We rent industrial robots to factories by the month. We need a six-axis floor robot that comes back from rough, unsupervised use and goes straight out again.

1. Volume: 1,500 a year.
2. It carries 180 kg, tool included, with the load's centre up to 200 mm ahead of the tool face and 200 mm off its axis.
3. It reaches 2,702 mm from its vertical axis to the wrist's centre, all the way round.
4. The first three axes reach 100 degrees a second, the wrist's axes 150. It returns to a taught point within 0.3 mm.
5. Our tools bolt on with six M10 screws on a 125 mm circle. They centre on a 160 mm outside diameter, with two 10 mm dowels opposite each other on the same circle.
6. It runs from our existing drive cabinets: three-phase 200 V, 5 kW on average.
7. IP54. Customers hose floors and grind nearby.
8. Sites leave a floor pocket of 900 × 800 mm for its footing. A unit must be exchangeable without new groundwork.
9. Our forklifts move it without slings. Their tines measure up to 125 × 50 mm and spread to 1,100 mm between centres. Complete with footing and tool it weighs no more than 1,300 kg.
10. It keeps its calibration through six months in storage and through routine service.
11. Customers need sockets for 24 V signals and a 6 bar air supply on the upper arm.
12. It comes with a starter tool that picks up steel parts of up to 5 kg and inspects them. A part must stay held if the air fails.
13. Price to us: 30,000 euros without the cabinet.

The maker is an iron foundry with its own machine and sheet-metal shop. Its milling machine takes castings up to about a metre long; longer ones must go on a lighter gantry router. It can't grind gear teeth.

## Design

## What the load asks of each joint

The load's centre lies 425 mm ahead of the wrist's bend axis and 200 mm off the tool's axis, so 470 mm from the wrist's centre. Held there, 180 kg asks 180 × 9.81 × 0.47 = 830 N m of J4 and J5, and 350 N m of J6.

The elbow works hardest at full stretch. J3 to the wrist's centre is 1,261 mm, so the load alone asks 180 × 9.81 × 1.73 = 3,060 N m. I estimate another 1,490 N m for the links beyond J3, in all 4,550. At the shoulder the same pose comes to about 10,300 N m.

The links are 325 mm from J1 forward to J2, 1,150 to J3, then 300 up and 1,225 along the forearm. With the lower arm at its forward limit of 76 degrees the reach is 325 + 1,150 cos 14° + 1,261 = 2,702 mm.

## Carrying the arm's weight at the shoulder

A 5.5 kW motor rated at 30 N m, through a 201:1 reducer at 80%, gives 4,824 N m. That is under half of 10,300. Holding the rest by current would also draw on the 5 kW all day.

A counterweight 0.6 m behind J2 would need about 1,380 kg to make up 8,100 N m, more than the whole robot may weigh. A gas spring does it for about 20 kg. Its lower pin sits 60 mm ahead of J2 and 245 mm below, its upper pin 724 mm up the arm. At full reach it pushes with about 34 kN on a lever of 238 mm, which is 8,100 N m, and leaves 2,200 to the drive.

The same spring is weaker when the arm leans back. Its lever is then only 144 mm, and I estimate that 5,800 N m remain. That is above the rated torque but under half the 12,060 N m peak.

## One-sided arm, one reducer at each joint

A forked lower arm would need a second bearing and a second bored hub at J2 and J3. The price rules that out. The bought cycloidal reducers contain two angular-contact bearings each, so each also serves as the joint's bearing and the arm can hang on one side.

The arm is ductile iron, hollow, with 12 mm walls. Taken as a box of 264 × 100 mm, its narrow part has a section modulus of about 500 cm³. The 5,900 N m there give 12 N/mm², so stiffness sets the section.

At about 1.5 m it is too long for the mill. Six cast pads on its hubs therefore take the clamping screws on the gantry router. Both reducer seats open to the same side, so they are bored in one set-up and stay parallel. The pads are milled away last.

## Keeping motors out of the wrist

Three 2 kW wrist motors weigh about 10 kg each. At the wrist they would add 30 × 9.81 × 1.26 = 370 N m to J3, which has 4,608 N m rated and about 60 to spare. So they stand at the elbow, behind the forearm, and drive three concentric shafts: a 56 mm tube for J4, a 31 mm tube for J5 and a 17 mm bar for J6. The cost is a train of spur and bevel gears in the wrist.

Spur pairs of 44 and 66 teeth and reducers of 101:1 give J4 and J5 9.5 × 1.5 × 101 × 0.8 = 1,151 N m. J6, at 61:1, gets 695.

The forearm is A356 aluminium, because iron with the same walls would weigh 2.6 times as much. Gears are 16MnCr5, case-hardened. Their teeth go out to a gear maker for grinding and lapping.

## All the way round, with a stop

A fixed post would take its own width and that of the turret's dog out of the circle. Instead the dog pushes a lever that swings 16 degrees to either side before it meets a buffer, so J1 covers ±180 degrees.

J1's motor gives 30 × 169 × 0.8 = 4,060 N m, and 10,170 at peak. I estimate the stretched, loaded arm at 3,100 kg m², so it reaches 125 degrees a second in 0.7 s at best.

## Floor and forks

The base stands on a 25.4 mm steel plate of 815 × 690 mm, set into the pocket. Eight M20 screws release the robot and leave the plate. The stretched arm tips the base with about 12 kN m. Doubled for a hard stop, and shared by the four far screws 480 mm from the foot's edge, that is 13 kN a screw.

Four cast brackets on the turret take the tines. Their openings measure 168 × 76 mm and stand 940 mm apart between centres.

## Castings, sheet and shared parts

At 1,500 a year, patterns for sand casting pay, and ribs, stops and pads come with the casting. Faces get 3 mm of stock and most walls 1 to 3 degrees of draft. Welded frames would need long fixturing and stress relief for each unit.

To hold the price, two motor sizes serve six axes, one mitre gear serves four places, and all sheet parts are cut from one 3.04 mm gauge.

## Cables that turn with the joints

The harness rises through J1's hollow reducer in a tube with 66 mm bushes. It is about 35 mm thick and fills 28% of them; 430 mm on the axis take up the twist. It climbs the lower arm on a sheet-steel channel and ends at the elbow's motors.

Three customer sockets and an air union sit on the elbow's left side. The tool's cable and hose have a loop of their own at each wrist axis.

## Assembly and service

The robot goes together from the floor up: base, J1, turret, lower arm with both reducers, elbow, forearm, wrist. The two inner shafts then slide in from behind, before the wrist motors. The spring is pinned empty and then filled.

Grease ports open to the outside, except one in the flange that lies behind the tool. The encoder batteries hang under a small cover on the base and lift out with it. The two packs are changed one at a time, so the encoders keep their supply.

The starter tool has two 200 N magnet grippers that hold by spring and let go by air, and a camera on a side bracket.

## Check against the brief

- **Volume:** sand casting and bought drives suit 1,500 a year; the machine hours, above all on the gantry router, are still to be worked out.
- **Load, 180 kg:** to be tested at J2 and J3. Stretched backward, J2 holds it with 5,800 / 201 = 29 N m of the motor's rated 30, as friction in the reducer helps to hold. Lifting there takes 5,800 / (201 × 0.8) = 36, which is above the rated torque, so the motor's heat in repeated lifts is to be tested, and the brake must take a long wait. Elsewhere rated torque covers lifting too, except that J3's margin of only about 1%, on estimated masses, proves nothing. If the parts weigh more, J3 needs a higher ratio.
- **Reach:** met, 2,702 mm, through ±180 degrees.
- **Speed:** met. The slowest main axis does 115 degrees a second against 100 asked, the slowest wrist axis 175 against 150.
- **Repeatability:** to be tested. Gear and spline play is about 1.5 minutes of arc at J6, which is 0.09 mm at 200 mm. J1 to J3 govern: at 2,702 mm, 0.3 mm is only 0.4 minutes, which their reducers' maker must confirm.
- **Tool face:** met, six M10 and two 10 mm dowels on 125 mm, 160 mm outside.
- **Supply:** 200 V met; 5 kW average to be tested on real cycles.
- **IP54:** to be tested. Joints have lip seals, O-rings or liquid gasket.
- **Floor pocket:** met, 815 × 690 mm in 900 × 800.
- **Forklift and mass:** met in size, and in mass with 1,127 kg complete of 1,300. The arm must be folded back for lifting, so that the weight hangs between the brackets. These see about 60 N/mm² near the foot when all four bear; the strength of two alone in a jolt has to be worked out.
- **Calibration:** met on paper. Two packs of about 3.5 Ah feed six encoders at 0.1 mA each, for 16 months where six are asked.
- **Customer supplies:** missed while the starter tool is on, as it takes the only air union and the one socket with a 24 V supply. Two sockets stay free, with two signal wires each. The arm's harness must get a second air hose with its own union, and a 24 V pair to a free socket. Both come in through two of the base's three blanked openings, as all twelve poles of the user socket there are taken. They thicken the harness from about 35 mm to 36, and its first two clips and the foam in the base open to only 35. So the sizes of clips and foam, and the harness's way from the base to the elbow, have to be worked out again.
- **Starter tool:** holding from above is met, 400 N against 49 N of weight, even without air. On its side the tool holds by friction alone, some 60 N at a coefficient of 0.15, so it needs a ledge or slower moves. Grip in fast sideways moves and the inspection are to be tested; the camera looks past the grippers, so it sees a part only before or after the grip.
- **Price:** not costed, which must be done before release. The one-sided arm, two motor sizes, shared gears and single sheet gauge serve it.

The mechanical stops bear peak torque and a braked overrun, but not a crash at full speed, and an arm that breaks through could strike someone. Those of J1 to J3 must take that crash with the full load, at J1 alone ½ × 3,100 × 2.18² = 7,400 J, and on top of it what the motor and its gears add; the buffers' travel has to be worked out, at J2 within the gas spring's stroke, and the floor screws checked for the blow.

Two more weak spots stay open. Beyond about 300 degrees of J4 or J6 the tool's cable bends too tightly, so such cells need a dress pack or longer loops. Whether the buyer needs more than 300 degrees with this tool is still to be asked. Some casting edges must be deburred by hand, which the work plan must list.

The model below doesn't yet have the new stops or the added hose and wires. I won't release it without them.

design.py (build123d, millimetres) builds the pieces and their assembly, and ends with product, the parts list, where each made piece names the folder of its shop programs. Its other words: bodies: what moves as one, the first standing still; joins: how the copies of a body hold; joints: a tree, each at 0 in the pose drawn; stops: copies that meet at the end of a range; loops: pins that close a linkage; couples: gears, screws, belts and cables; followers: pushed along until they touch; order: each copy with the way it comes from, and how far; show: about six seconds of the product at work; stands: false if it is held, hung or bolted down; mounted: what a wall, door or bench holds; pushed: stays until it is moved on; yearly: how many are made in a year; spec: the ratings, loads, sizes and flows of such a product; drives: what moves each axis; tools: tool points with their payload; harnesses: wires and cables with their ends, holds and runs, cut to length; tolerances: datums, sizes and fits that matter, by piece. Part 1 of 6:

FILE: design.py
"""Six-axis floor robot: 180 kg payload, 2702 mm reach.

Each link has a frame of its own with x forward, y to the robot's left and z up, taken with the lower arm upright and the forearm level.
"""
import math
from collections import namedtuple
from functools import cache

from build123d import *


X, Y, Z = Vector(1, 0, 0), Vector(0, 1, 0), Vector(0, 0, 1)


def polar(radius, angle, centre=(0, 0)):
    return centre[0] + radius * math.cos(math.radians(angle)), centre[1] + radius * math.sin(math.radians(angle))


def bolt_circle(d, angles, centre=(0, 0), first=0):
    """Spots on a circle of diameter d: at the angles listed, or so many evenly spaced."""
    angles = [360 * k / angles for k in range(angles)] if isinstance(angles, int) else angles
    return [polar(d / 2, first + angle, centre) for angle in angles]


def grid(across, along):
    return [(a, b) for a in across for b in along]


def about(spots, centre):
    return [(centre[0] + a, centre[1] + b, *rest) for a, b, *rest in spots]


def swung(corners, angle, centre=(0, 0)):
    """An outline turned about its origin, which is then set on the centre."""
    return [(*polar(b, angle + 90, polar(a, angle, centre)), *rest) for a, b, *rest in corners]


def oblong(a0, a1, b0, b1, *radius):
    return [(a0, b0, *radius), (a1, b0, *radius), (a1, b1, *radius), (a0, b1, *radius)]


def both_sides(corners):
    """A half outline and its mirror image in the first axis."""
    return [*corners, *[(a, -b, *rest) for a, b, *rest in reversed(corners) if b]]


# ---- Axes
SHOULDER = (325, 650)  # J2, ahead of J1 and above the mounting face
LOWER_ARM, ELBOW_OFFSET, FOREARM, FLANGE_REACH = 1150, 300, 1225, 225
ARM_LINE = (0, ELBOW_OFFSET)  # the forearm's axis, in y and z of the elbow
POSE = {"J1": 0, "J2": 12, "J3": -39, "J4": 0, "J5": -39, "J6": 0}
RANGE = {"J1": (-180, 180), "J2": (-60, 76), "J3": (-86, 90), "J4": (-360, 360), "J5": (-130, 130), "J6": (-360, 360)}
SPEED = {"J1": 125, "J2": 115, "J3": 125, "J4": 182, "J5": 175, "J6": 265}
PAYLOAD = 180

# ---- Shop sizes
STOCK = 3  # left on a casting's machined faces
DRAFT, FACE_DRAFT = 1.5, 1.1
LEAD = 0.8  # lead-in chamfer of seats and spigots
EDGE, EDGE_BREAK = 0.5, 0.3  # chamfer of turned edges, and of milled and laser-cut ones that a hand meets
SLIP, PILOT_SLIP = 0.04, 0.15  # taken off a journal that slides or runs, and off a large spigot
PRESS, HUB_PRESS, FLOAT = 0.01, 0.02, 0.02  # interference of a bearing's ring and of a keyed wheel; play of a ring that must float
PILOT_PLAY = 0.12  # added to the bores for the three main reducers, which are milled, as their bought spigots can't give it
DOWEL_POSITION, DOWEL_SLIP = 0.025, 0.02  # the zone in which each of a pair of dowel holes lies; the piece that slides onto the pins has an oversize reamer
SPUR_BACKLASH, CHEEK_BACKLASH, BEVEL_BACKLASH, SPLINE_PLAY = 0.08, 0.04, 0.05, 0.02  # taken off each tooth; in all 1.5 minutes of arc at J6 and 0.3 at J5
PITCH = {3: 0.5, 4: 0.7, 5: 0.8, 6: 1, 8: 1.25, 10: 1.5, 12: 1.75, 16: 2, 20: 2.5}
CLEARANCE = {3: 3.4, 4: 4.5, 5: 5.5, 6: 6.6, 8: 9, 10: 11, 12: 13.5, 16: 17.5, 20: 22}
HEAD = {3: 5.5, 4: 7, 5: 8.5, 6: 10, 8: 13, 10: 16, 12: 18, 16: 24, 20: 30}  # ISO 4762
SOCKET = {3: 2.5, 4: 3, 5: 4, 6: 5, 8: 6, 10: 8, 12: 10, 16: 14, 20: 17}
DRILL_POINT, JIG_DRILL_POINT = 140, 118

# ---- Servomotors: the flange's face is z = 0, the shaft points to -z, the sockets to +x
Plug = namedtuple("Plug", "thread pitch d high arm")  # an angled plug: the socket's thread, its own diameter, the height of its elbow and the length of its arm
MAIN_PLUG, WRIST_PLUG = Plug(38.1, 1.41, 44, 40, 48), Plug(31.75, 1.41, 37, 40, 48)  # MIL-DTL-5015, shells 24 and 20
ENCODER_PLUG, USER_PLUG = Plug(17, 1, 22, 26, 32), Plug(23, 1, 28, 40, 48)  # M17, M23
Motor = namedtuple("Motor", "side corners flange stator brake length encoder_d pilot circle screw shaft shaft_length key rotor_d bearing rated peak plug")
MAIN_MOTOR = Motor(180, 230, 18, 150, 195, 235, 92, 114.3, 200, 12, 35, 58, (10, 8, 40), 104, (40, 68, 15), 30, 75, MAIN_PLUG)
WRIST_MOTOR = Motor(130, 164, 12, 118, 155, 193, 78, 110, 145, 8, 22, 45, (6, 6, 28), 70, (25, 47, 12), 9.5, 30, WRIST_PLUG)
POWER_SOCKET = (20, 22)  # height over the side, distance from the stator's end
ENCODER_SOCKET = (24, 17)  # height over the cap, distance from the cap's end
HUB_GAP = 7  # from a motor's flange to the hub on its shaft
SHAFT_SCREW, WASHER_ROOM = 8, 9

# ---- Cycloidal reducers: the carrier's face is z = 0, all else lies below it; front and back are the faces of the case's flange;
# grams of case, carrier, one main bearing, seal and input gear
Reducer = namedtuple("Reducer", "ratio length face face_thick core bore race body pilot flange front back case_screw case_spots screw spots ring grams dowels collar", defaults=((), 30))
J1_REDUCER = Reducer(61, 100, 350, 12, 344, 132, 20, 456, 410, 484, 47, 90, 16, bolt_circle(444, 16), 16, bolt_circle(310, (20, 35, 50, 130, 145, 160, 221, 243, 258, 280, 310, 340)), 280, (28000, 48000, 3000, 150, 2000))
J2_REDUCER = Reducer(201, 105, 276, 27, 240, 60, 14, 283, 284, 325, 45, 70, 12, bolt_circle(303, 16), 12, bolt_circle(248, [q + a for q in range(0, 360, 90) for a in (-22, -8, 8, 22)]), 192, (9000, 36000, 1150, 80, 1000))
J3_REDUCER = Reducer(192, 95, 248, 24, 215, 60, 13, 254, 255, 295, 42, 64, 12, bolt_circle(274, 16), 12, bolt_circle(186, 16, first=11.25), 152, (6500, 26000, 900, 70, 1100))
J4_REDUCER = Reducer(101, 77, 128, 7, 126, 60, 9, 156, 156, 192, 22, 62, 8, bolt_circle(174, 12, first=15), 10, bolt_circle(104, 10, first=18), 76, (4800, 5500, 250, 25, 900), bolt_circle(104, 2, first=36))
J5_REDUCER = Reducer(101, 77, 160, 6, 158, 34, 11, 196, 196, 248, 49, 71, 8, bolt_circle(226, 16, first=11.25), 10, bolt_circle(130, 10, first=18), 100, (5200, 8500, 450, 35, 400), collar=45)
J6_REDUCER = Reducer(61, 70, 104, 6, 102, 34, 7, 124, 124, 176, 35, 51, 8, bolt_circle(142, [q + a for q in (0, 180) for a in (-58, -37, -16, 16, 37, 58)]), 10, bolt_circle(86, 6, first=23), 60, (2200, 3700, 120, 18, 330),
                     bolt_circle(86, 2, first=44))
REDUCERS = {"J1": J1_REDUCER, "J2": J2_REDUCER, "J3": J3_REDUCER, "J4": J4_REDUCER, "J5": J5_REDUCER, "J6": J6_REDUCER}
CASE_OUTPUT = (J2_REDUCER, J5_REDUCER)  # here the carrier stands and the case turns
REDUCER_SEAL = 8  # width of the lip seal between case and carrier
CARRIER_DOWEL, DIAMOND = (8, 20), (2, 6)  # half of it stands in the carrier; the other half is a diamond, with lands so wide and so much across its ridges
EFFICIENCY = 0.8

# ---- O-rings, by their bores: round the pilot of each motor and reducer case, and in each carrier's face, inside its screws
CORD, GROOVE_DEPTH, GROOVE_WIDTH = 2.5, 2, 3.3  # squeezed by 14 to 20%, in a groove that is three quarters full
PILOT_RING_BACK = 2.5

# ---- Standard parts
BALL_BEARINGS = {"6903": (17, 30, 7), "6003": (17, 35, 10), "6805": (25, 37, 7), "6906": (30, 47, 9), "6908": (40, 62, 12), "6010": (50, 80, 16), "6013": (65, 100, 18)}
LARGE_SEAT, STEADY_SEAT = (BALL_BEARINGS[size][1] - PRESS for size in ("6010", "6003"))
TRAIN_SEAT, TRAIN_PLAY = BALL_BEARINGS["6805"][1] + FLOAT, 0.2  # the cheek's gears slide into case and cover with their bearings on, and keep this end play
Taper = namedtuple("Taper", "bore d width cone cup track rib")  # a taper roller bearing: the widths of cone and cup, the small end of the cup's track, the cone's back
EYE_BEARING, BEVEL_BEARING = Taper(40, 80, 19.75, 18, 16, 64.7, 56), Taper(25, 42, 12, 12, 9, 33.5, 33)  # 30208, 32905
BEVEL_SHIM, CUP_RING = (25, 35, 0.5), (30, 42, 2.5)  # DIN 988
CLINCH_NUTS = {4: (5.4, 7.9, 2), 6: (8.7, 11, 4)}  # shank, which is the sheet's hole too; body and its height
CIRCLIPS = {17: (1, 16.2, 1.1, 3.8, 2.3, 1.7), 25: (1.2, 23.9, 1.3, 4.4, 3, 2), 50: (2, 47, 2.15, 6.9, 5.1, 2.5)}  # DIN 471: thickness, groove and its width, lug, back, plier holes
BORE_CIRCLIP = (1.5, 37, 1.6, 5.4, 3.4, 2.5)  # DIN 472 for a 35 bore, likewise

# ---- Base
FLOOR_PLATE = (-460, 355, 345)  # rear, front, half width
FLOOR_PLATE_THICK = 25.4
FOOT_THICK, DRUM_D, DRUM_TOP, BASE_WALL, BASE_DECK = 35, 508, 185, 13, 150
FOOT = [(292, 200, 15), (232, 272, 15), (-245, 272, 15), (-285, 236)]
ANCHOR_SPOTS = [(x, side * y) for x, y in ((258, 180), (212, 236), (-166, 236), (-216, 236)) for side in (1, -1)]
BASE_FIXTURE_SPOTS = grid((168, -125), (-254, 254))
TUNNEL = [(-150, 196), (-268, 196, 14), (-268, 246, 10), (-440, 246)]
BOX_TOP, BOX_REAR, BOX_FRONT = 225, -428, -284  # the connector box is cast with the base
BOX_ROOM, TUNNEL_ROOM = oblong(-220, 220, 22, 204, 16), oblong(-176, 176, 24, BASE_DECK - 4, 16)
BOX_COVER, BOX_OPENING, BOX_COVER_SPOTS, BOX_COVER_Z = (-424, -345, -235, -70), (-412, -357, -208, -97), grid((-415, -354), (-217, -88)), BOX_TOP + 1
PANEL_SEAM, MULLION = 40, (24, 14)  # where the two rear plates meet; a cast post stands behind the seam
DRAIN_SLOTS, DRAIN_HIGH = [((255, 0), (110, 150)), ((36, 240), (190, 150)), ((36, -240), (190, 150))], 6  # middle and size
WINDOW_X, WINDOW_PAD = 258, (-128, 128, 4, 172)
BASE_COVER_SPOTS = grid((-112, 0, 112), (22, 158))
GUIDE_TUBE_D, GUIDE_TUBE_BORE, GUIDE_TUBE_FLANGE, GUIDE_TUBE_FOOT, GUIDE_TUBE_TOP = 80, 70, 124, 158, 362
GUIDE_BUSH = (66, 79, 6, 12)  # bore, lip, its height, and the length in the tube
BASE_EARTH_X, BASE_EARTH_SPOTS = -372, grid((-130, -180), [46])
BASE_CLIP_AT, BASE_CLIP_Z, BULKHEAD_X, FOAM = (-274, -70), 36, -256, 12
SUMP_AT, SUMP_Z = (43, -187), 163  # where the grease leaves under the J1 reducer
GUIDE_TUBE_SPOTS = bolt_circle(106, 4, first=45)
J1_FACE = DRUM_TOP + J1_REDUCER.back
STOP_PIVOT, STOP_PIN_D, STOP_PIN_DEPTH, STOP_LEVEL, STOP_LEVER = (-400, 0), 30, 36, 264, (154, 48, 28, 25.4)  # the lever: length, width at the pivot and at the tip, thickness
STOP_SWING, STOP_SQUEEZE = 16, 3.5  # the lever touches a buffer, and so much further on lies on the iron land behind its tip, which spares the pin
STOP_BLOCK, STOP_BLOCK_TOP = (80, 144, 48), 290  # from and to along the lever, and the outer face off its flank
BASE_MARK, BASE_MARK_TOP, J1_MARK_AT = (-296, -273, 80, 190), STOP_BLOCK_TOP - 3, (-281, 164)  # zero mark
STOP_REACH, STOP_LAND, STOP_SILL = 94, 112, STOP_LEVEL - 4  # the buffer and the land's start along the lever; a sill under it ties the two blocks together
STOP_FLANK = math.degrees(math.acos((STOP_LEVER[1] - STOP_LEVER[2]) / 2 / STOP_LEVER[0]))  # where the lever's flanks leave its round ends
STOP_FACE = STOP_SWING + STOP_FLANK - 90  # the slant of a flank that lies on its buffer
# The stops of J1 to J3 stand behind the controller's limits and brakes. They bear the drives' peak torque and a braked overrun, not a crash at full speed.
BUFFER_D, BUFFER_HIGH, BUFFER_STUD, BUFFER_GIVE = 20, 20, (6, 12), 6  # iron meets iron once a buffer has given so much

# ---- Turret
DECK_UNDER, DECK_TOP, SKIRT_D, SKIRT_UNDER = 305, 350, 444, 268
DECK = [(-255, 150), (-255, -236, 12), (250, -236, 12), (250, 150)]
WALL_BACK, WALL_INSIDE, WALL_EDGE, WALL_CROWN = 90, 140, 20, (30, 470, 268, 1100, 1500)
WALL_RIM = [(-60, 225), (70, 228), (170, 245), (228, 285), (275, 325), (335, 337), (392, 338), (438, 364), (454, 418), (451, 480), (464, 540), (490, 595), (499, 660),
            (480, 730), (428, 791), (352, 822), (262, 820), (158, 799), (42, 755), (-70, 686), (-165, 597), (-229, 505), (-257, 418), (-265, 332), (-250, 255), (-180, 228)]
WALL_RELIEF = [(-300, DECK_TOP), (205, DECK_TOP, 20), (205, 650), (325, 650), (325, 900), (-300, 900)]
WALL_POCKET = [(-228, DECK_TOP), (200, DECK_TOP), (200, 490, 20), (145, 590, 30), (148, 700, 30), (200, 784, 10), (50, 730, 150), (-70, 652, 150), (-186, 520, 100), (-228, 420, 60)]
BOSS_POCKET, POCKET_DOME = [(180, 358), (380, 358, 20), (432, 385, 20), (432, 482, 20), (180, 482)], (244, 1000)  # the pockets end on a dome: its crown and radius
SKIRT_GROOVE = [(366, 260), (420, 260), (418, 326, 8), (368, 326, 8)]
RING_D, RECESS_D, J2_FACE, J2_MOTOR_Y = 346, 300, 100, 135
CABLE_HOLE = ((169, 465), 70)
WALL_PAD_X, WALL_PAD_Z, WALL_PAD_Y = (42, -50), (425, 482), 280
J1_MOTOR_ANGLE, J1_MOTOR_Z = 194, 445
CENTRE_GEAR_TEETH, J1_PINION_TEETH, J1_MODULE, PINION_ROOM = 100, 36, 2.5, 100
J1_MOTOR_AT = polar((CENTRE_GEAR_TEETH + J1_PINION_TEETH) * J1_MODULE / 2, J1_MOTOR_ANGLE)
CENTRE_GEAR_Z, CENTRE_GEAR_WIDTH, CENTRE_GEAR_BORE, J1_HUB_FLANGE = 293, 22, 104, 150
CENTRE_GEAR_SPOTS = bolt_circle(130, 6)
J1_BEARING_Z = 337  # the pinion's own bearing, close over its teeth
TUBE_SEAL = (GUIDE_TUBE_D, 100, 10)
DOG = both_sides([(216, 34), (268, 15, 6)])  # the stop dog under the deck
TURRET_MARK, SHOULDER_MARK_Y, SHOULDER_MARK_SPOTS = [(-240, 70), (-290, 84, 8), (-290, 180, 8), (-240, 195)], 152, grid((294, 356), [838])  # zero marks
TURRET_MARK_RECESS, SHOULDER_LEDGE = (-282, -260, 94, 140, 4), [(172, 785), (172, 822, 3), (286, 822), (286, 805)]
J2_INLET = 136  # over the J2 axis
GREASE_WAY_Y, GREASE_WAY_PLUG = 111, (14, 1.5)  # it is drilled down from the rim, past the inlet, into the motor's bore, and plugged
DECK_FIXTURE_SPOTS, WALL_FIXTURE_SPOTS = [(-215, -155), (-115, -220), (115, -220), (215, -150), (228, -100), (-225, 115), (150, 128)], [(-160, 510), (-40, 640), (100, 715), (150, 385)]
TURRET_CLIP_X, TURRET_CLIP_SPOTS = -252, grid((12, -94), [398])
TURRET_POST = (10, -212)  # where the cable bracket stands
HARNESS_LUG, HARNESS_LUG_Y, SHOULDER_CLIP = (9, 29, 574, 634), 102, (114, 590)  # it holds the harness high over the guide tube
POST_SPOTS = grid((-16, 16), [0])
WALL_BLEND, PEDESTAL_BLEND = 30, 10  # radii at the deck
HUB_CLEARANCE = 6  # J2's stop block is hollowed round the lower arm's hub, as both stay as cast

# ---- Forklift brackets: y outward from the pad, z from the screws
BRACKET_X, BRACKET_Y, BRACKET_Z, BRACKET_SCREW_X, BRACKET_FOOT = 198, 240, 331, 32, 34
BRACKET_WEB = [(6, -22), (95, -31, 30), (245, -12, 30), (325, 60), (125, 66), (104, 30, 12), (6, 22)]
BRACKET_LOOP, BRACKET_WINDOW = (118, 338, 54, 176, 14), (146, 314, 80, 156, 16)
BRACKET_ARCH = [(196, 165), (322, 165), (259, 310, 34)]
BRACKET_EYE = [(226, 178, 3), (292, 178, 3), (259, 256, 15)]
BRACKET_HOLE = ((135, 6), 38)
BRACKET_FOOT_CHAMFER = (22, 12)
BRACKET_THICK = {"web": 22, "loop": 56, "arch": 24, "foot": 100}

# ---- Lower arm: z from J2 toward J3
ARM_ROWS = [  # z, half width, right side, edge of the flat front, crown of the left side
    (20, 165, -80, 45, 78), (110, 155, -81, 36, 81), (210, 145, -80, 34, 85), (330, 140, -76, 42, 94), (460, 136, -70, 50, 101), (590, 134, -65, 48, 97),
    (720, 133, -63, 30, 75), (840, 132, -67, 8, 51), (940, 135, -74, 2, 44), (1035, 146, -75, 6, 42), (1130, 159, -72, 12, 40)]
ARM_PARTING, ARM_WALL, ARM_CORNER = -25, 12, 22
HUB_D, HUB_FACE, HUB_BACK = 352, 85, -88
HEAD_D, HEAD_FACE, HEAD_BACK = 338, 48, -82
J3_AT, J3_FACE = (0, LOWER_ARM), 60
CLAMPING_PAD, PAD_STUB = (15, 12, 10), 0.3  # how far it stands out, its thickness, half its angle; cast on the parting, and milled down to a stub after the other cuts
CLAMPING_PADS = [*[((0, 0), HUB_D, angle) for angle in (235, 305, 345)], *[(J3_AT, HEAD_D, angle) for angle in (10, 55, 125)]]
ARM_COVER_AT, ARM_COVER_Y, ARM_COVER_D, ARM_COVER_BLEND = (0, 724), 44, 128, 8
ARM_COVER_SPOTS = bolt_circle(108, 4, first=45)
BALANCER_PAD = [(0, -80), (216, -80), (216, -54), (150, -43), (70, -38), (0, -38)]  # the wall thickens inward under the balancer's boss
CORE_HOLE_SPOTS, CORE_HOLE_D = [(0, 270), (0, 935)], 50
GUIDE_PAD_Y, GUIDE_PAD_Z = -74, 845
GUIDE_SPOTS = about(grid((-28, 28), (-30, 30)), (0, GUIDE_PAD_Z))
J3_PAD_AT, J3_PAD_X, STOP_PAD = (-18, 921), 137, (40, 10)
J3_PAD = about(both_sides([(125, 42), (J3_PAD_X, 24)]), (0, J3_PAD_AT[1]))
J2_MARK_X, J2_MARK_Z, J3_MARK = (-12, 12), (222, 262), [(-22, 968, 5), (-42, 928, 5), (-98, 936, 5), (-128, 1000, 5), (-112, 1014, 5)]  # zero marks
J2_MARK_PAD, J2_MARK_Y, J2_MARK_SPOTS, J3_MARK_SPOTS = (-58, 20, 198, 234, 6), 96, grid((-32, -46), [216]), grid((-53, -69), (941, 961))
J3_MARK_Y = 44
J3_LAND_ANGLE, J3_OVERRUN = 228, 3  # J3's upper stop: the elbow's lug meets a land behind the zero mark so far past the range
J3_LAND_END, J3_SEAT_END, J3_BUFFER_SEAT, J3_BUFFER_AT = 204, 232, BUFFER_HIGH - BUFFER_GIVE, (217, 33)  # a buffer stands on a step outside the land: its radius and y
J3_STOP_BLOCK = swung([(160, 0), (J3_LAND_END, 0, 3), (J3_LAND_END, J3_BUFFER_SEAT, 2), (J3_SEAT_END, J3_BUFFER_SEAT, 3), (J3_SEAT_END, 66, 10), (205, 88), (138, 82)], J3_LAND_ANGLE, J3_AT)
HEAD_BOSS_SPOTS, HEAD_BOSS_Y = bolt_circle(HEAD_D - 2, (150, 193), J3_AT), -70
J2_LUG, J2_LUG_FLANK, J2_LUG_HALF = [(150, 20), (192, 50, 6), (190, 78, 6), (140, 125)], [(177, 39.3), (194.5, 51.8)], 26
J2_REAR_TURN, J2_OVERRUN = -136, 3  # its mirror image behind the hub; both meet the iron of a block on the turret so far past the range
J2_REAR_LUG, J2_REAR_FLANK = (swung([(x, -z, *rest) for x, z, *rest in corners], J2_REAR_TURN) for corners in ([*J2_LUG[:3], (115, 115)], J2_LUG_FLANK))

# ---- Balancer
BALANCER_FOOT, BALANCER_Y, BALANCER_BOSS_Y = (385, 405), -175, -137
EYE_D, EYE_WIDTH, EYE_REACH, EYE_THREAD, EYE_RIB = 124, 60, 90, 30, 4
EYE_COVER_D, EYE_COVER_SPOTS = 116, bolt_circle(100, 4, first=45)
PIN_DEPTH = 55
GAS_TUBE_D, GAS_TUBE_LENGTH, GAS_GUARD_D, GAS_GUARD_TOP, GAS_BLOCK = 84, 550, 92, 515, (90, 45)
GAS_ROD_D, GAS_PISTON_D, GAS_PISTON_Z = 40, 60, (400, 425)
GAS_RESERVE = 12  # stroke that is left with the arm hard on its forward stop

# ---- Elbow: x forward from J3
WEB_BACK, WEB_EDGE, WEB_CROWN = 52, 14, (215, 150, 220, 720, 1000)
WEB_RIM = [(90, 245), (15, 200), *bolt_circle(338, (108, 130, 152, 175, 200, 225, 250, 275, 300, 322)),
           (180, -50), (228, 5), (272, 65), (302, 135), (309, 210), (285, 275), (225, 298), (158, 282)]
WEB_NOTCH = [(-100, 170), (40, 170, 100), (125, 186, 60), (172, 310), (-100, 310)]
CASE_REAR, CASE_FRONT = 200, 316
CASE_ROWS = {  # x: the gear case's radius about the forearm's axis, every 30 degrees from the left over the top
    204: (184, 196, 160, 157, 192, 160, 158, 186, 144, 125, 150, 180),
    229: (184, 194, 160, 155, 181, 157, 158, 184, 146, 126, 150, 180),
    254: (178, 180, 153, 145, 156, 144, 154, 178, 146, 126, 148, 176),
    279: (162, 155, 139, 133, 135, 131, 143, 164, 139, 124, 142, 164),
    304: (116, 116, 116, 116, 116, 116, 116, 116, 116, 116, 116, 116)}
WEB_ROOM = [(180, 10, 10), (250, 70, 30), (284, 140, 30), (284, 196, 15), (215, 196, 15), (135, 135, 10), (168, 70, 40)]
UPPER_WEB_ROOM, GREASE_ROOM = oblong(216, 270, 170, 282, 16), [(0, 229), (190, 229, 8), (190, 278, 14), (0, 278)]
USER_PLATE = [(180, 45, 34), (268, 55, 34), (282, 268, 48), (176, 272, 40), (128, 170, 18), (180, 130, 30)]
USER_OPENING = [(196, 72, 14), (244, 76, 14), (256, 232, 24), (190, 232, 20), (166, 178, 10), (200, 140, 20)]
USER_PLATE_Y, USER_PLATE_SPOTS = 222, [(222, 61), (265, 150), (222, 254), (150, 176)]
J3_FLOOR, J3_MOTOR_Y, J3_MOTOR_TURN = 98, 131, 129
DISC_PORT_ANGLE, DISC_PORT_Y = 202.5, 73
J3_BASE_D, J3_BASE_PILOT, J3_BASE_CIRCLE = 228, 130, 206
J3_BASE_SPOTS = bolt_circle(J3_BASE_CIRCLE, 4, first=45)
TOP_RIB_X, TOP_RIB_Y, TOP_RIB_Z = (246, 290), (-32, 32), 488
SIDE_RIB_X, SIDE_RIB_FOOT, SIDE_RIB_STEPS = (224, 268), 284, {212: (294, 312), 200: (334, 352)}  # the face of each step, and its holes
WEB_PAD_X, WEB_PAD_Z, WEB_PAD_Y = 178, (-22, 29), 216
USER_WAY, USER_WAY_AT, USER_PLUG_X = oblong(120, 168, 100, 144, 18), (144, 122), 124  # for the user wires and air
ELBOW_MARK, ELBOW_MARK_HOLE = [(-116, -104), (-124, -178, 8), (-69, -192, 6), (-54, -150)], (-108, -163)  # zero mark, with the hole for the shipping strap
J3_STOP = RANGE["J3"][0] - 1  # here an anvil under the gear case meets the lower arm's pad
ANVIL = swung([(*corner, 4) for corner in about(oblong(0, 52, -15, 15), (J3_PAD_X + STOP_PAD[1], J3_PAD_AT[1] - LOWER_ARM))], -J3_STOP)
GUARD_PAD_Z, GUARD_SPOTS = 182, grid((-138, -108), [76])
J3_LUG_Y = (WEB_BACK + 8, 22)  # the guard pad reaches over the lower arm's head as the lug of the upper stop
J3_LUG_LEAD = (J3_LUG_Y[0] - ARM_PARTING) * math.tan(math.radians(DRAFT))  # the land's draft at the lug's root; the two drafted faces lie flat on each other
J3_LUG = swung(about([(178, 0, 3), (229, 0, 3), (229, -16, 5), (178, -67, 5)], (0, J3_LUG_LEAD)), J3_LAND_ANGLE - RANGE["J3"][1] - J3_OVERRUN)

# ---- Wrist motors and their spur stage
WRIST_MODULE, WRIST_PINION_TEETH, WRIST_WHEEL_TEETH, WHEEL_WIDTH = 2, 44, 66, 16
WRIST_MOTOR_X = 165
WRIST_MOTOR_ANGLE = {"J4": 212, "J5": 30, "J6": 120}
WRIST_MOTOR_TURN = {"J4": 180, "J5": -15, "J6": 165}
WRIST_MOTOR_AT = {j: polar((WRIST_PINION_TEETH + WRIST_WHEEL_TEETH) * WRIST_MODULE / 2, a, ARM_LINE) for j, a in WRIST_MOTOR_ANGLE.items()}
WHEEL_X = {"J4": 246, "J5": 219, "J6": 195}  # rear ends of the teeth
GEAR_ROOM_FLOORS, MOUNT_FLOOR, MOUNT_PARTING = (267, 240, 240, 270), 185, 184
CAP_D, CAP_THICK, CAP_BORE, CAP_SPOTS, CAP_PLAY = 54, 6, 26, bolt_circle(42, 4), 0.1  # the bearing cap between the three motors
J4_BEARING_X = 268  # the long J4 pinion has a bearing ahead of its teeth
MOUNT = [(186, 402, 26), (52, 450, 80), (-108, 486, 28), (-164, 310, 80), (-164, 172, 24), (-20, 172, 30), (148, 268, 26)]
MOUNT_SPOTS = [polar(r, a, ARM_LINE) for r, a in ((128, 76), (132, 164), (92, 268), (88, 305), (106, 345), (172, 20), (172, 113), (155, 190))]
MOUNT_DOWEL_SPOTS = [polar(100, 76, ARM_LINE), polar(88, 287, ARM_LINE)]

# ---- Forearm
FOREARM_END, FOREARM_PILOT, FOREARM_FLANGE, COLLAR_PILOT = 880, 150, 18, 130
FOREARM_SKIN = [(238, 312), (238, 336), (184, 340, 8), (180, 505, 20), (166, 525, 20), (146, 820, 60), (160, 851, 10), (194, 858, 3), (194, 884)]
FOREARM_ROOM = [(66, 340), (150, 346, 12), (160, 380, 20), (160, 495), (146, 525), (128, 813, 20), (66, 836)]
FOREARM_SPOTS = bolt_circle(212, 16, ARM_LINE, 11.25)
FOREARM_PAD = (350, 460, 11, 416)  # from and to x, half width, top
FOREARM_PAD_SPOTS = grid((400, 445), [0])
FRONT_PAD_X, FRONT_PAD_Y, FRONT_PAD_HALF, FRONT_PAD_SPOTS = 856, 101, 38, grid([868], (ELBOW_OFFSET - 28, ELBOW_OFFSET + 28))
FRONT_CLIP_AT, FRONT_CLIP_Z = (869, 0), ELBOW_OFFSET + 95
TIE_MOUNT_SPOTS, TIE_MOUNT = [(600, 86), (770, 104)], (20, 6)  # x and angle round the forearm; side and height
ROLL_BEARING_X, ROLL_SEAL, ROLL_SEAL_X = (312, 849), (55, 70, 8), (330, 848)  # the front bearing locates, the rear one floats; each seal faces its grease room

# ---- Concentric shafts, in x of the elbow
ROLL_SPLINE, BEND_SPLINE, TWIST_SPLINE = 43, 28, 15  # teeth
ROLL_SHAFT_REAR, ROLL_SHAFT_FRONT, ROLL_SPLINE_LENGTH, ROLL_SHAFT_TUBE = 270, 900, 19, (56, 36)
ROLL_JOURNAL, ROLL_CLIP_X = 50.01, ROLL_BEARING_X[1] + BALL_BEARINGS["6010"][2]
BEND_SHAFT_REAR, BEND_SHAFT_FRONT, BEND_JOURNAL, BEND_SPLINE_LENGTH = 223.5, 1058, 30, 31
BEND_TUBE = (31, 21)  # 2 a side round the twist shaft, for a tube that may bow 1.2 and be 0.5 eccentric
TWIST_SHAFT_REAR, TWIST_SHAFT_FRONT, TWIST_JOURNAL, TWIST_SPLINE_LENGTH = 168, 1203, 17, 28
TWIST_BEARING_X = 172  # this 6903 locates the twist shaft: its outer ring lies between shoulder and cap, its inner ring and the wheel between two circlips
TWIST_SHOULDER = TWIST_BEARING_X + BALL_BEARINGS["6903"][2]
STEADY_X, STEADY_WIDTH = (213, 1060), BALL_BEARINGS["6003"][2]  # two 6003, in the J5 wheel and in the bevel pinion, in which the twist shaft floats
Keyed = namedtuple("Keyed", "shaft key middle")
WHEEL_KEY = (5, 5, 20)
WHEEL_KEYS = {"J5": Keyed(BEND_JOURNAL, WHEEL_KEY, 235.5), "J6": Keyed(TWIST_JOURNAL, WHEEL_KEY, 199)}
HOB_ROOM = 11
SPLINE_NECK_FILLET, SPLINE_NECK, BROKEN_EDGE = 3.175, 16, 0.25  # of the two long shafts; the hob runs out in the neck

# ---- Wrist: x forward from its centre
J4_FACE, ADAPTER_REAR, NECK_REAR, NECK_FLANGE, NECK_FLANGE_D = -233, -237, -197, 14, 158
NECK_SPOTS = bolt_circle(136, (0, 78, 103.5, 129, 154.5, 180, -154.5, -129, -103.5, -78))
NECK_ROWS = [(-185, -57, 57, 57), (-163, -52, 53, 51), (-135, -49, 52, 47.5), (-95, -48, 55, 47), (-60, -48, 56, 48), (-15, -47, 54, 52)]  # x, right, left, half height
NECK_PAD, NECK_PAD_TURN, NECK_BOSS_X, NECK_BOSS_Z = (82, 26), 40, -152, 58  # a pad on the right and a slanted one on the left: height over the axis, half length
WRIST_HUB = [(56, -108), (57, -91), (70, -90), (72, -58, 8), (112, -50, 14), (118, 23, 6), (180, 27, 5), (180, 63)]
J5_FACE, J5_GRIP, BARREL_END = 55, 65, -104
PINION_BEARING_X = (-189, -112)
RING_Y, BEND_RING_D, RING_SPOTS = (61, 104), 250, grid((-9, 9), [84])
BRIDGE_X, BRIDGE_HALF, CHEEK_Y = (123, 158), 70, -88
CHEEK_SEAL, CHEEK_BOSS_Y = (65, 85, 8), -74  # pressed home on its own shoulder
SLEEVE_SEAT, SLEEVE_Y = 56, (CHEEK_Y + 1, CHEEK_BOSS_Y + 2)  # its lip runs 5 from the end of a hardened, ground sleeve
TWIST_APEX, NOSE_D = 108, 52  # the second mitre pair, ahead of the wrist's centre
J6_FACE, TWIST_COVER_D = 209, 162
GEAR_CASE = [(-101, 46, 22), (-56, 78, 30), (-10, 78, 60), (80, 70, 60), (150, 70, 10)]
GEAR_COVER = [(-100, 45, 22), (-56, 77, 30), (-14, 77, 50), (92, 44, 40), (149, 40, 14)]
GEAR_FLOOR, GEAR_SPLIT, GEAR_COVER_TOP, CASE_FOOT, CASE_PARTING = -114, -130, -148, -108, -100
GEAR_COVER_SPOTS = both_sides([(-86, 39), (-36, 64), (50, 43), (136, 29)])
GEAR_COVER_BEVEL, GEAR_COVER_HOLES = (-62, -101, 9), [(48, 0), (70, 36), (70, -36)]  # the bevel: from and to x, depth
CHEEK_CLIP = (22, -24)
COVER_DOWEL, COVER_DOWEL_SPOTS = (6, 16), [(-60, 30), (86, -35)]
GEAR_CASE_SPOTS = grid((100, 126), (-58, 58))
TWIST_GEAR_TEETH, IDLER_TEETH = 24, 30
BEND_COVER_ROOM, BEND_COVER_RIM, BEND_COVER_TOP = 12, 17, 25

# ---- Bevel gears: z runs from the apex to the back
Bevel = namedtuple("Bevel", "module count face back")
BEND_BEVEL, MITRE = Bevel(3, 24, 12, 44), Bevel(3, 15, 9, 29)
BEVEL_BEARINGS, MITRE_SHOULDER, MITRE_SPLINE_END = 2 * BEVEL_BEARING.width + CUP_RING[2], 31, 49  # two taper bearings back to back, with a ring between their cups
BEVEL_SEAT, BEVEL_SEAT_DEPTH, BEVEL_RELIEF = BEVEL_BEARING.d - 2 * PRESS, BEVEL_BEARINGS - BEVEL_BEARING.width + BEVEL_BEARING.cup, (39, 6)
SMALL_JOURNAL, PINION_SEATS, PINION_BORE, PINION_RELIEF = 25.01, (50.01, BEVEL_SEAT, STEADY_SEAT), 36, 31
WHEEL_SEATS = {"J4": (46.99, 49.96), "J5": (STEADY_SEAT, BEND_JOURNAL + PRESS - HUB_PRESS), "J6": (TWIST_JOURNAL + PRESS - HUB_PRESS,)}

FLANGE_D, FLANGE_THICK, FLANGE_BORE = 160, 20, 63
FLANGE_SPOTS, FLANGE_INNER_SPOTS, FLANGE_DOWEL_SPOTS = bolt_circle(125, 6), bolt_circle(92, 6), bolt_circle(125, 2, first=90)

# ---- Sheet metal
SHEET, BEND_RADIUS, K_FACTOR = 3.04, 3.5, 0.43
PANEL, PANEL_SPOTS = (PANEL_SEAM + 0.5, 239, 4, 222, 4), [*grid((76, 229), (12, 214)), (229, 113)]
BLANK_PANEL, BLANK_PANEL_SPOTS = (-239, PANEL_SEAM - 0.5, *PANEL[2:]), [*grid((-229, -76, 28), (12, 214)), (-229, 113)]
ENTRY_COVER, ENTRY_AT, ENTRY_SPOTS, ENTRY_HOLE = oblong(-40, 40, -34, 34, 4), (-90, 84), grid((-31, 31), (-25, 25)), 32  # a way in for the user's own cables
MARK_PLATE, MARK_PITCH = oblong(-15, 15, -7, 7, 1.5), 14
RAIL_SPOTS, RAIL_SHELF, RAIL_BACK, RAIL_TOP, RAIL_TABS, RAIL_TAB = grid((12, -94), [368]), 384, 56, 446, (48, -62), 44  # behind the J1 motor, in y and z of the turret
GUIDE_HALF, GUIDE_FLANGE, GUIDE_TOP, GUIDE_BOTTOM, GUIDE_Y, GUIDE_POST = 47, 28, 892, 300, -237, (10, 20)  # a channel on four posts
GUIDE_CLIP_SPOTS, GUIDE_EARTH_AT = grid([28], (770, 550, 330)), (-32, 470)
GUARD_REAR, GUARD_FRONT, GUARD_LEFT, GUARD_RIGHT, GUARD_HIGH, GUARD_LEAN, GUARD_DROP = -168, -90, 130, -195, 108, 68, 122
GUARD_CLIP_SPOTS, GUARD_SIDE_CLIP, GUARD_TIE_HOLES = grid([-100], (-50, 35)), (-42, 105), (-60, 65)

# ---- Connectors, batteries and board, in y and z of the base
BIG_SOCKET, BIG_SOCKET_AT, BIG_SOCKET_SPOTS = (112, 36, 28), [(138, 48), (138, 102)], grid((-65, 65), (-16, 16))  # size 24B: power below, signals above
FLOOR_CABLES = {"main axes": (1, -27, 30), "wrist axes": (1, 29, 20), "signal": (2, 0, 18)}  # the hood, the gland's place on it, and the cable's diameter
GLAND_HIGH = 110
ROUND_SOCKET_HOLE, AIR_HOLE = 25.5, 12.5
USER_SOCKET_AT, AIR_INLET_AT, AIR_PLUG_AT, EARTH_AT = (82, 152), (148, 188), (106, 188), (150, 148)
SPARE_COVER, SPARE_AT, SPARE_SPOTS = (24, 48, 16), (202, 164), grid((-8, 8), (-30, 30))  # over the window for a further socket
EARTH_WASHER = (6.4, 17, 3)  # DIN 7349: thick enough to bridge the hole of a clinch nut
CARRIER_X, CARRIER_Y, CARRIER_HALF, CARRIER_FOOT, CARRIER_FLANGE = -398, sum(BOX_OPENING[2:]) / 2, 51, 76, 30  # the batteries and their board hang under the box cover
BOARD, BOARD_AT, BOARD_SPOTS, BOARD_SPACER = (100, 56, 1.6), (CARRIER_Y, 106), grid((-45, 45), (-23, 23)), 12
BATTERY, BATTERY_CLIP_SPOTS = (18, 52), grid((CARRIER_Y - 36, CARRIER_Y + 12), [186])
ELBOW_SOCKET_SPOTS, ELBOW_AIR_AT = [(228, 196), (226, 146), (220, 96)], (188, 186)
CLIP_BAND, CLIP_WIDTH = 2, 15

# ---- Tool: z along the flange's axis
TOOL_PLATE, TOOL_PLATE_THICK, TOOL_CLIP = (-74, 74, -118, 130, 6), 12.7, (-60, -26)
GRIPPER_AT, GRIPPER, GRIPPER_POST, GRIPPER_SPOTS = grid((-50, 52), [98]), (34, 52, 124), (22, 44, 58), grid([0], (-13, 13))
CAMERA_BRACKET_X, CAMERA_BRACKET_SPOTS = 72, grid([48], (-80, -106))
CAMERA_BRACKET_HOLES = [(-10, 42), (-10, 66), (-35, 45)]  # in y and z
CAMERA_GUSSET, CAMERA_GUSSET_Y = (62, 70, 7), -93  # its legs along the foot and the wall, and the relief at the bend
CAMERA, CAMERA_Y, CAMERA_Z, CAMERA_SOCKET, CAMERA_SPOTS = (58, 58, 82), -168, 62, 12, grid((-16, 16), (-22, 22))


# ---- Features
# A machined feature lies at a level on one axis, at spots on the other two, and is cut from the side that its way points to.
Seat = namedtuple("Seat", "name way level d high at boss fit", defaults=((0, 0), 0, False))  # a round face, bore or spigot (boss)
Flat = namedtuple("Flat", "name way level at size high corner angle", defaults=(8, 0))
Holes = namedtuple("Holes", "name way level spots d depth thread tap_depth pitch sink_d sink ream point", defaults=(0, 0, 0, 0, 0, False, DRILL_POINT))
Teeth = namedtuple("Teeth", "module count start end angle backlash", defaults=(20, SPUR_BACKLASH))


def tapped(name, way, level, spots, m, deep, through=False, pitch=None, sink_d=0, sink=0):
    pitch = pitch or PITCH[m]
    return Holes(name, way, level, spots, round(m - pitch + 0.01, 1), deep + (4 if through else 3) * pitch, m, deep + 2.2 * pitch * through, pitch, sink_d, sink)


def cleared(name, way, level, spots, m, thick, sink=0, sink_d=None):
    """Clearance holes; the heads bear at the level, in counterbores that are sink deep."""
    return Holes(name, way, level, spots, CLEARANCE[m], thick + 1, sink_d=(sink_d or HEAD[m] + 1.5) if sink else 0, sink=sink)


def grease_ports(way, level, spots, deep, sink=6):
    return tapped("grease ports", way, level, spots, 10, 11, pitch=1, sink_d=16, sink=sink)._replace(depth=deep)


def in_jig(holes):
    return holes._replace(point=JIG_DRILL_POINT)


def mark_holes(way, level, at, turn=0):
    """For a plate that carries an axis's zero mark."""
    return in_jig(tapped("mark plate", way, level, bolt_circle(MARK_PITCH, 2, at, turn), 4, 9))


def point(way, level, spot=(0, 0)):
    a, b = spot
    return Vector(level, a, b) if way.X else Vector(a, level, b) if way.Y else Vector(a, b, level)


def place(way, level, spot=(0, 0), turn=0):
    """A location whose z is the way; its x is turned from the first toward the second of the other two axes."""
    return Plane(point(way, level, spot), x_dir=point(way, 0, polar(1, turn)), z_dir=way).location


def across(way, level):
    """A sketch plane whose two coordinates are those of the spots."""
    return Plane.YZ.offset(level) if way.X else Plane.XZ.offset(-level) if way.Y else Plane.XY.offset(level)


def outline(corners, plane=Plane.XY):
    """A face through corners (a, b) or (a, b, radius)."""
    turning = sum(p[0] * q[1] - p[1] * q[0] for p, q in zip(corners, [*corners[1:], corners[0]]))
    with BuildSketch(plane) as sketch:
        Polygon(*[c[:2] for c in (corners if turning > 0 else corners[::-1])], align=None)
        for a, b, radius in (c for c in corners if len(c) == 3):
            fillet(sketch.vertices().sort_by_distance((a, b, 0))[0], radius)
    return sketch.sketch


def prism(corners, way, start, end, taper=0, mode=Mode.ADD):
    """Extrudes an outline from one level to another."""
    extrude(outline(corners, across(way, start)), amount=abs(end - start), dir=point(way, 1 if end > start else -1), taper=taper, mode=mode)


def spun(profile, way=Z, at=(0, 0), mode=Mode.ADD):
    """Revolves a profile of (diameter, level) or (diameter, level, radius) about the axis through a spot."""
    axis, radial = point(way, 1), point(way, 0, (0, -1))
    plane = Plane(point(way, 0, at), x_dir=radial, z_dir=radial.cross(axis))
    revolve(outline([(d / 2, *rest) for d, *rest in profile], plane), Axis(plane.origin, axis), mode=mode)


def rod(d, start, end, way=Z, at=(0, 0), mode=Mode.ADD):
    spun(oblong(0, d, start, end), way, at, mode)


def stepped(start, outer, inner=(), edge=EDGE):
    """The profile of a turned piece from its steps (diameter, level at which it ends), with chamfers on the outside corners and at the mouths of the bore."""
    def side(steps):
        return [p for (d, end), begin in zip(steps, [start, *[end for _, end in steps]]) for p in ((d, begin), (d, end))]
    corners, profile = side(outer) + side(inner or [(0, outer[-1][1])])[::-1], []
    for before, (d, z), after in zip([corners[-1], *corners], corners, [*corners[1:], corners[0]]):
        legs = [Vector((p[0] - d) / 2, p[1] - z) for p in (before, after)]
        cut = min(edge, *(0.3 * leg.length for leg in legs))
        outside = d > 0 and legs[0].cross(legs[1]).Z < 0 and (z in (start, outer[-1][1]) or (d, z) in side(outer) and cut == edge)
        profile += [(d + 2 * cut * leg.normalized().X, z + cut * leg.normalized().Y) for leg in legs] if outside else [(d, z)]
    return profile


def draft_face(way, level, half, at=(0, 0)):
    """Bevels the stock on an upright face, up and down from a level parting through the spot."""
    drop = half * math.tan(math.radians(FACE_DRAFT))
    wedge = outline([(-half, -drop), (0, 0), (half, -drop), (half, 2), (-half, 2)], Plane(point(way, level, at), x_dir=Z, z_dir=Z.cross(way)))
    extrude(wedge, amount=half, both=True, mode=Mode.SUBTRACT)


def closed_curve(points):
    """A smooth loop through points, in two halves."""
    count = len(points)
    return Wire([Edge.make_spline([points[k % count] for k in range(start, end + 1)], [(points[(k + 1) % count] - points[k - 1]) / 2 for k in (start, end)], parameters=list(range(start, end + 1)), scale=False)
                 for start, end in ((0, count // 2), (count // 2, count))])


def pillow(way, back, rim, crown, edge):
    """A cast wall that is flat at the back and swells from its rounded rim (anticlockwise) to its crown (a, b, level, and its radius along a and b)."""
    inward = [Vector(p[1] - q[1], q[0] - p[0]).normalized() for p, q in zip([rim[-1], *rim], [*rim[1:], rim[0]])]

    def section(rise, angle, s):
        points = []
        for (a, b), normal in zip(rim, inward):
            level = crown[2] - (a - crown[0]) ** 2 / crown[3] / 2 - (b - crown[1]) ** 2 / crown[4] / 2
            out, up = polar(edge, angle)
            inset = rise * (level - edge - back) * math.tan(math.radians(DRAFT)) + edge - out
            height = crown[2] - (crown[2] - level) * (s * s - 0.01) - edge + up
            points.append(point(way, back + (height - back) * rise, [c + (p + n * inset - c) * s for c, p, n in zip(crown, (a, b), normal)]))
        return closed_curve(points)

    side = [section(rise, 0, 1) for rise in (0, 1)]
    rounding = [section(1, angle, 1) for angle in (0, 27, 54, 81)]
    top = [section(1, 81, s) for s in (1, 0.7, 0.4, 0.1)]
    return Solid(Shell([Face(side[0]), *[face for band in (side, rounding, top) for face in Shell.make_loft(band).faces()], Face(top[-1])])).fix()


def cutter(cut):
    """What one machined feature takes away, about z."""
    with BuildPart() as swept:
        if isinstance(cut, Flat):
            prism(oblong(-cut.size[0] / 2, cut.size[0] / 2, -cut.size[1] / 2, cut.size[1] / 2, cut.corner), Z, 0, cut.high)
        elif isinstance(cut, Seat):
            inner = [(cut.boss - 2 * LEAD, cut.high), (cut.boss, cut.high - LEAD)] if cut.fit and cut.boss else [(cut.boss, cut.high)]
            outer = [(cut.d, cut.high - LEAD), (cut.d + 2 * LEAD, cut.high)] if cut.fit and not cut.boss else [(cut.d, cut.high)]
            spun([(cut.boss, 0), (cut.d, 0), *outer, *inner])
        else:
            tip = cut.d / 2 / math.tan(math.radians(cut.point / 2)) * (cut.d <= 25)
            mouth = [(cut.d, -cut.tap_depth), (cut.thread, -cut.tap_depth), (cut.thread, 0)] if cut.thread else [(cut.d, 0)]
            sink = [(cut.sink_d, 0), (cut.sink_d, cut.sink)] if cut.sink else []
            spun([(0, -cut.depth - tip), (cut.d, -cut.depth), *mouth, *sink, (0, cut.sink)])
    return swept.part


def machine(cuts, frame=Location()):
    """Takes machined features out of the piece that is being built; slanted ones have a frame of their own."""
    for kind in ((Seat, Flat), Holes):
        tools = [tool.moved(frame * place(cut.way, cut.level, spot, getattr(cut, "angle", 0))) for cut in cuts if isinstance(cut, kind) for tool in [cutter(cut)] for spot in (cut.spots if kind is Holes else [cut.at])]
        if tools:
            add(tools, mode=Mode.SUBTRACT)


def tooth_half(teeth, radius, count=None):
    """Half the angle that an involute tooth takes up at a radius."""
    count, pressure = count or teeth.count, math.radians(teeth.angle)
    pitch_radius = teeth.module * count / 2
    roll = math.acos(min(1, pitch_radius * math.cos(pressure) / radius))
    return math.degrees((math.pi * teeth.module / 2 - teeth.backlash) / (2 * pitch_radius) + math.tan(pressure) - pressure - math.tan(roll) + roll)


def tip_d(teeth):
    return teeth.module * (teeth.count + 2)


def tooth_flanks(teeth, tip=1.0, root=1.25, shares=(1,)):
    """Points on each flank, in turn round the wheel: on the pitch circle, and at these shares of the way to root and tip."""
    heights = sorted([0, *[end * share for end in (-root, tip) for share in shares]])
    radii = [teeth.module * (teeth.count / 2 + height) for height in heights]
    return [[polar(r, 360 * k / teeth.count + side * tooth_half(teeth, r)) for r in radii[::-side]] for k in range(teeth.count) for side in (-1, 1)]

def cut_teeth(teeth):
    """Hobs spur teeth or a shaft's spline."""
    falling, rising = tooth_flanks(teeth, tip=1.15)[1:3]
    with BuildSketch(Plane.XY.offset(teeth.start)) as gap:
        with BuildLine():
            ThreePointArc(*falling)
            Line(falling[2], rising[0])
            ThreePointArc(*rising)
            Polyline(rising[2], polar(tip_d(teeth) / 2 + teeth.module / 3, 180 / teeth.count), falling[0])
        make_face()
    groove = Solid.extrude(gap.sketch.face(), Z * (teeth.end - teeth.start))
    with PolarLocations(0, teeth.count):
        add(groove, mode=Mode.SUBTRACT)


def spline(count, start, end, play=SPLINE_PLAY):
    """An involute spline of module 1; 25 degree flanks"""
    return Teeth(1, count, start, end, 25, play)


def spline_bore(teeth):
    """Its teeth are eased at their tips, to clear the fillets that the hob leaves on the shaft."""
    true, eased = ([p for flank in tooth_flanks(teeth._replace(backlash=-ease), tip=1.15, root=1.0, shares=(0.5, 1)) for p in flank] for ease in (0, 0.2))
    return [q if math.hypot(*p) < teeth.count / 2 - 0.75 else p for p, q in zip(true, eased)]


def cut_spline_bore(teeth):
    prism(spline_bore(teeth), Z, teeth.start, teeth.end, mode=Mode.SUBTRACT)


def pierce(holes, mode=Mode.SUBTRACT):
    """Round holes [(diameter, spots)] in the sketch that is being drawn."""
    for d, spots in holes:
        with Locations(*spots):
            Circle(d / 2, mode=mode)


# ---- Standard parts
@cache
def make_screw(m, length):
    """ISO 4762, class 12.9."""
    with BuildPart() as screw:
        spun([(0, -length), (m - 1.2, -length), (m, 0.6 - length), (m, 0), (HEAD[m], 0), (HEAD[m], 0.9 * m), (HEAD[m] - 0.2 * m, m), (0, m)])
        with BuildSketch(Plane.XY.offset(m)):
            RegularPolygon(SOCKET[m] / 2, 6, major_radius=False)
        extrude(amount=-0.55 * m, mode=Mode.SUBTRACT)
    return screw.part


@cache
def make_washer(bore, d, thick):
    with BuildPart() as washer:
        spun(oblong(bore, d, 0, thick))
    return washer.part


def make_shim(bore, d, thick):
    """DIN 988, whose limits leave play inside and outside."""
    return make_washer(bore + 0.1, d - 0.1, thick)


@cache
def make_clinch_nut(m):
    shank, d, high = CLINCH_NUTS[m]
    with BuildPart() as nut:
        spun([(m, -0.9), (shank, -0.9), (shank, 0), (d, 0), (d, high), (m, high)])
    return nut.part


@cache
def make_dowel(d, length):
    with BuildPart() as dowel:
        spun(stepped(0, [(d, length)]))
    return dowel.part


@cache
def make_diamond_pin(d, length):
    """Its lands face along y. Beside a pilot they are set round the circle, so that it takes torque and leaves the centring to the pilot."""
    (land, ridges), dowel = DIAMOND, make_dowel(d, length)
    with BuildPart() as pin:
        add(dowel)
        spun(oblong(d - FLOAT, 2 * d, length / 2, length), mode=Mode.SUBTRACT)
        for turn in (0, 180):
            prism(swung(both_sides([(ridges / 2, 0), (land / 2, d / 2), (d, d / 2)]), turn), Z, length / 2, length, mode=Mode.SUBTRACT)
    return pin.part


def make_bearing_ring(size, outer):
    """The outer ring with its seals, or the inner ring with the track that the balls sweep."""
    bore, d, width = BALL_BEARINGS[size]
    play = 0.03 * outer
    split, track = bore + 0.32 * (d - bore) + 2 * play, bore + 0.7 * (d - bore) + 2 * play
    race = [(split, 0.3 * width - play), (track, 0.7 * width + play), (split, width)]
    with BuildPart() as ring:
        spun(stepped(0, [(d, width)], race) if outer else stepped(0, race, [(bore, width)]))
    return ring.part


def make_caged_bearing(part):
    bore, d, width = BALL_BEARINGS["6903"]
    circle, ball, side = (bore + d) / 2, 3.5, 1.75
    with BuildPart() as ring:
        if part == "cage":
            spun(oblong(circle - ball + SLIP, circle + ball - SLIP, side + SLIP, width - side - SLIP, 1))
        else:
            spun(stepped(0, [(d, width)], [(circle + 1.5, width)]) if part == "outer" else stepped(0, [(circle - 1.5, width)], [(bore, width)]))
            spun(oblong(circle - ball, circle + ball, side, width - side, 0.9), mode=Mode.SUBTRACT)
    return ring.part


@cache
def make_taper_ring(bearing, outer):
    """The cup, or the cone with its rollers; the cup's back is z = 0."""
    bore, d, width, cone, cup, track, rib = bearing
    front, rollers = width - cone, [(track - 0.1 + z / 2, z) for z in (width - cone + 1, cup + 1)]
    with BuildPart() as ring:
        spun([(track, 0), (d, 0), (d, cup), (track + cup / 2, cup)] if outer else [(bore, front), (rib - 4, front), (rib - 4, front + 1), *rollers, (rib, cup + 1), (rib, width), (bore, width)])
    return ring.part


@cache
def make_circlip(d):
    thick, groove, _, lug, back, hole = CIRCLIPS[d]
    with BuildPart() as clip:
        with BuildSketch():
            with Locations((0, 0.2 * back)):
                Circle(groove / 2 + 0.8 * back)
            Rectangle(6 * hole, d, align=(Align.CENTER, Align.MAX))
            Circle(groove / 2 + lug, mode=Mode.INTERSECT)
            Rectangle(2 * hole, d, align=(Align.CENTER, Align.MAX), mode=Mode.SUBTRACT)
            pierce([(groove, [(0, 0)]), (hole, grid((-2 * hole, 2 * hole), [1.25 * hole - groove / 2 - lug]))])
        extrude(amount=thick)
    return clip.part


def make_bore_circlip():
    thick, groove, _, lug, back, hole = BORE_CIRCLIP
    with BuildPart() as clip:
        with BuildSketch():
            Circle(groove / 2)
            pierce([(groove - 1.6 * back, [(0, -0.2 * back)])])
            Rectangle(6 * hole, groove, align=(Align.CENTER, Align.MAX))
            Circle(groove / 2, mode=Mode.INTERSECT)
            Rectangle(2 * hole, groove, align=(Align.CENTER, Align.MAX), mode=Mode.SUBTRACT)
            pierce([(groove - 2 * lug, [(0, 0)]), (hole, grid((-2 * hole, 2 * hole), [1.4 * hole - groove / 2]))])
        extrude(amount=thick)
    return clip.part


@cache
def make_lip_seal(bore, d, width):
    """Its lip is drawn free, smaller than the shaft that it presses on."""
    lip = bore - min(2.4, (d - bore) / 10)
    with BuildPart() as seal:
        spun([(lip, 0), (bore + 4, 0), (bore + 6, width - 2), (d - 5, width - 2), (d - 5, 0), (d, 0), (d, width), (bore + 2, width), (lip, 2)])
    return seal.part


@cache
def make_o_ring(bore):
    with BuildPart() as ring:
        Torus((bore + CORD) / 2, CORD / 2)
    return ring.part


def pilot_ring(unit):
    return round(unit.pilot - 2 * GROOVE_DEPTH)


def cut_pilot_groove(unit, flange_level):
    middle = flange_level - PILOT_RING_BACK
    spun(oblong(pilot_ring(unit), unit.pilot + 1, middle - GROOVE_WIDTH / 2, middle + GROOVE_WIDTH / 2), mode=Mode.SUBTRACT)


@cache
def make_grease_plug(d=10, long=8):
    """DIN 906."""
    with BuildPart() as plug:
        spun(stepped(-long, [(d, 0)]))
        with BuildSketch():
            RegularPolygon(d / 4, 6, major_radius=False)
        extrude(amount=-4, mode=Mode.SUBTRACT)
    return plug.part


# ---- Servomotors
def key_place(keyed):
    """On a motor's shaft, or on the seat of a wheel."""
    width, high, _ = keyed.key
    middle = keyed.middle if isinstance(keyed, Keyed) else -(keyed.shaft_length + HUB_GAP) / 2
    return place(X, keyed.shaft / 2 - high / 2 - width / 10, (0, middle), 90)


def keyway_reach(keyed):
    width, high, _ = keyed.key
    return keyed.shaft / 2 + high / 2 - width / 10 + 0.3


def cut_keyway(keyed, start, end):
    prism(oblong(0, keyway_reach(keyed), -keyed.key[0] / 2, keyed.key[0] / 2), Z, start, end, mode=Mode.SUBTRACT)


@cache
def make_key(width, high, length):
    """DIN 6885 A."""
    with BuildPart() as key:
        with BuildSketch():
            SlotOverall(length, width)
        extrude(amount=high)
    return key.part


def motor_spots(motor, centre=(0, 0), turn=0):
    return bolt_circle(motor.circle, 4, centre, turn + 45)


def motor_section(motor, level, less=0):
    """The frame's section: square, fluted at the corners for the screws."""
    with BuildSketch(Plane.XY.offset(level)) as section:
        Rectangle(motor.side - less, motor.side - less)
        Circle(motor.circle / 2 + 1 - less / 2, mode=Mode.INTERSECT)
        pierce([(HEAD[motor.screw] + 12, motor_spots(motor))])
    return section.sketch


def motor_bearing_levels(motor):
    return 4, motor.stator - motor.bearing[2] - 2


@cache
def make_motor_stator(motor):
    journal, seat, width = motor.bearing
    front, rear = motor_bearing_levels(motor)
    high, back = POWER_SOCKET
    with BuildPart() as stator:
        with BuildSketch():
            Rectangle(motor.side, motor.side)
            Circle(motor.corners / 2, mode=Mode.INTERSECT)
            pierce([(CLEARANCE[motor.screw], motor_spots(motor))])
        extrude(amount=motor.flange)
        extrude(motor_section(motor, motor.flange, 6), amount=motor.stator - motor.flange)
        extrude(motor_section(motor, motor.stator - 2 * back), amount=2 * back)
        with BuildSketch(Plane.XY.offset(motor.flange)):  # cooling ribs
            with PolarLocations(motor.side / 2 - 2, 4), GridLocations(0, motor.side / 7, 1, 3):
                Rectangle(4, 5)
        extrude(amount=motor.stator - motor.flange - 2 * back)
        spun(stepped(-6, [(motor.pilot - SLIP, 1)]))
        cut_pilot_groove(motor, 0)
        prism(oblong(-21, 21, motor.stator - back - 21, motor.stator - back + 21, 4), X, motor.side / 2 - 2, motor.side / 2 + 6)
        rod(motor.plug.thread, motor.side / 2, motor.side / 2 + high, X, (0, motor.stator - back))
        spun([(0, -6), (journal + 1, -6), (journal + 1, front), (seat, front), (seat, front + width), (motor.rotor_d + 2, front + width), (motor.rotor_d + 2, rear),
              (seat, rear), (seat, rear + width), (journal + 1, rear + width), (journal + 1, motor.stator), (0, motor.stator)], mode=Mode.SUBTRACT)
    return stator.part


@cache
def make_motor_rotor(motor):
    """Shaft, magnets, brake disc and code disc."""
    journal, _, width = motor.bearing
    front, rear = motor_bearing_levels(motor)
    key = make_key(*motor.key)
    with BuildPart() as rotor:
        spun(stepped(-motor.shaft_length, [(motor.shaft - 0.02, -HUB_GAP), (journal, front + width), (journal + 6, front + width + 8), (motor.rotor_d, rear - 8), (journal + 6, rear),
                                           (journal, motor.stator + 4), (motor.rotor_d, motor.stator + 9), (16, motor.brake + 10), (50, motor.brake + 12)]))
        with Locations(key_place(motor)):
            add(key, mode=Mode.SUBTRACT)
        rod(SHAFT_SCREW, -motor.shaft_length, 22 - motor.shaft_length, mode=Mode.SUBTRACT)
    return rotor.part


@cache
def make_motor_bearing(motor):
    journal, seat, width = motor.bearing
    with BuildPart() as bearing:
        spun(oblong(journal + SLIP, seat - SLIP, SLIP, width - SLIP, 2))
    return bearing.part
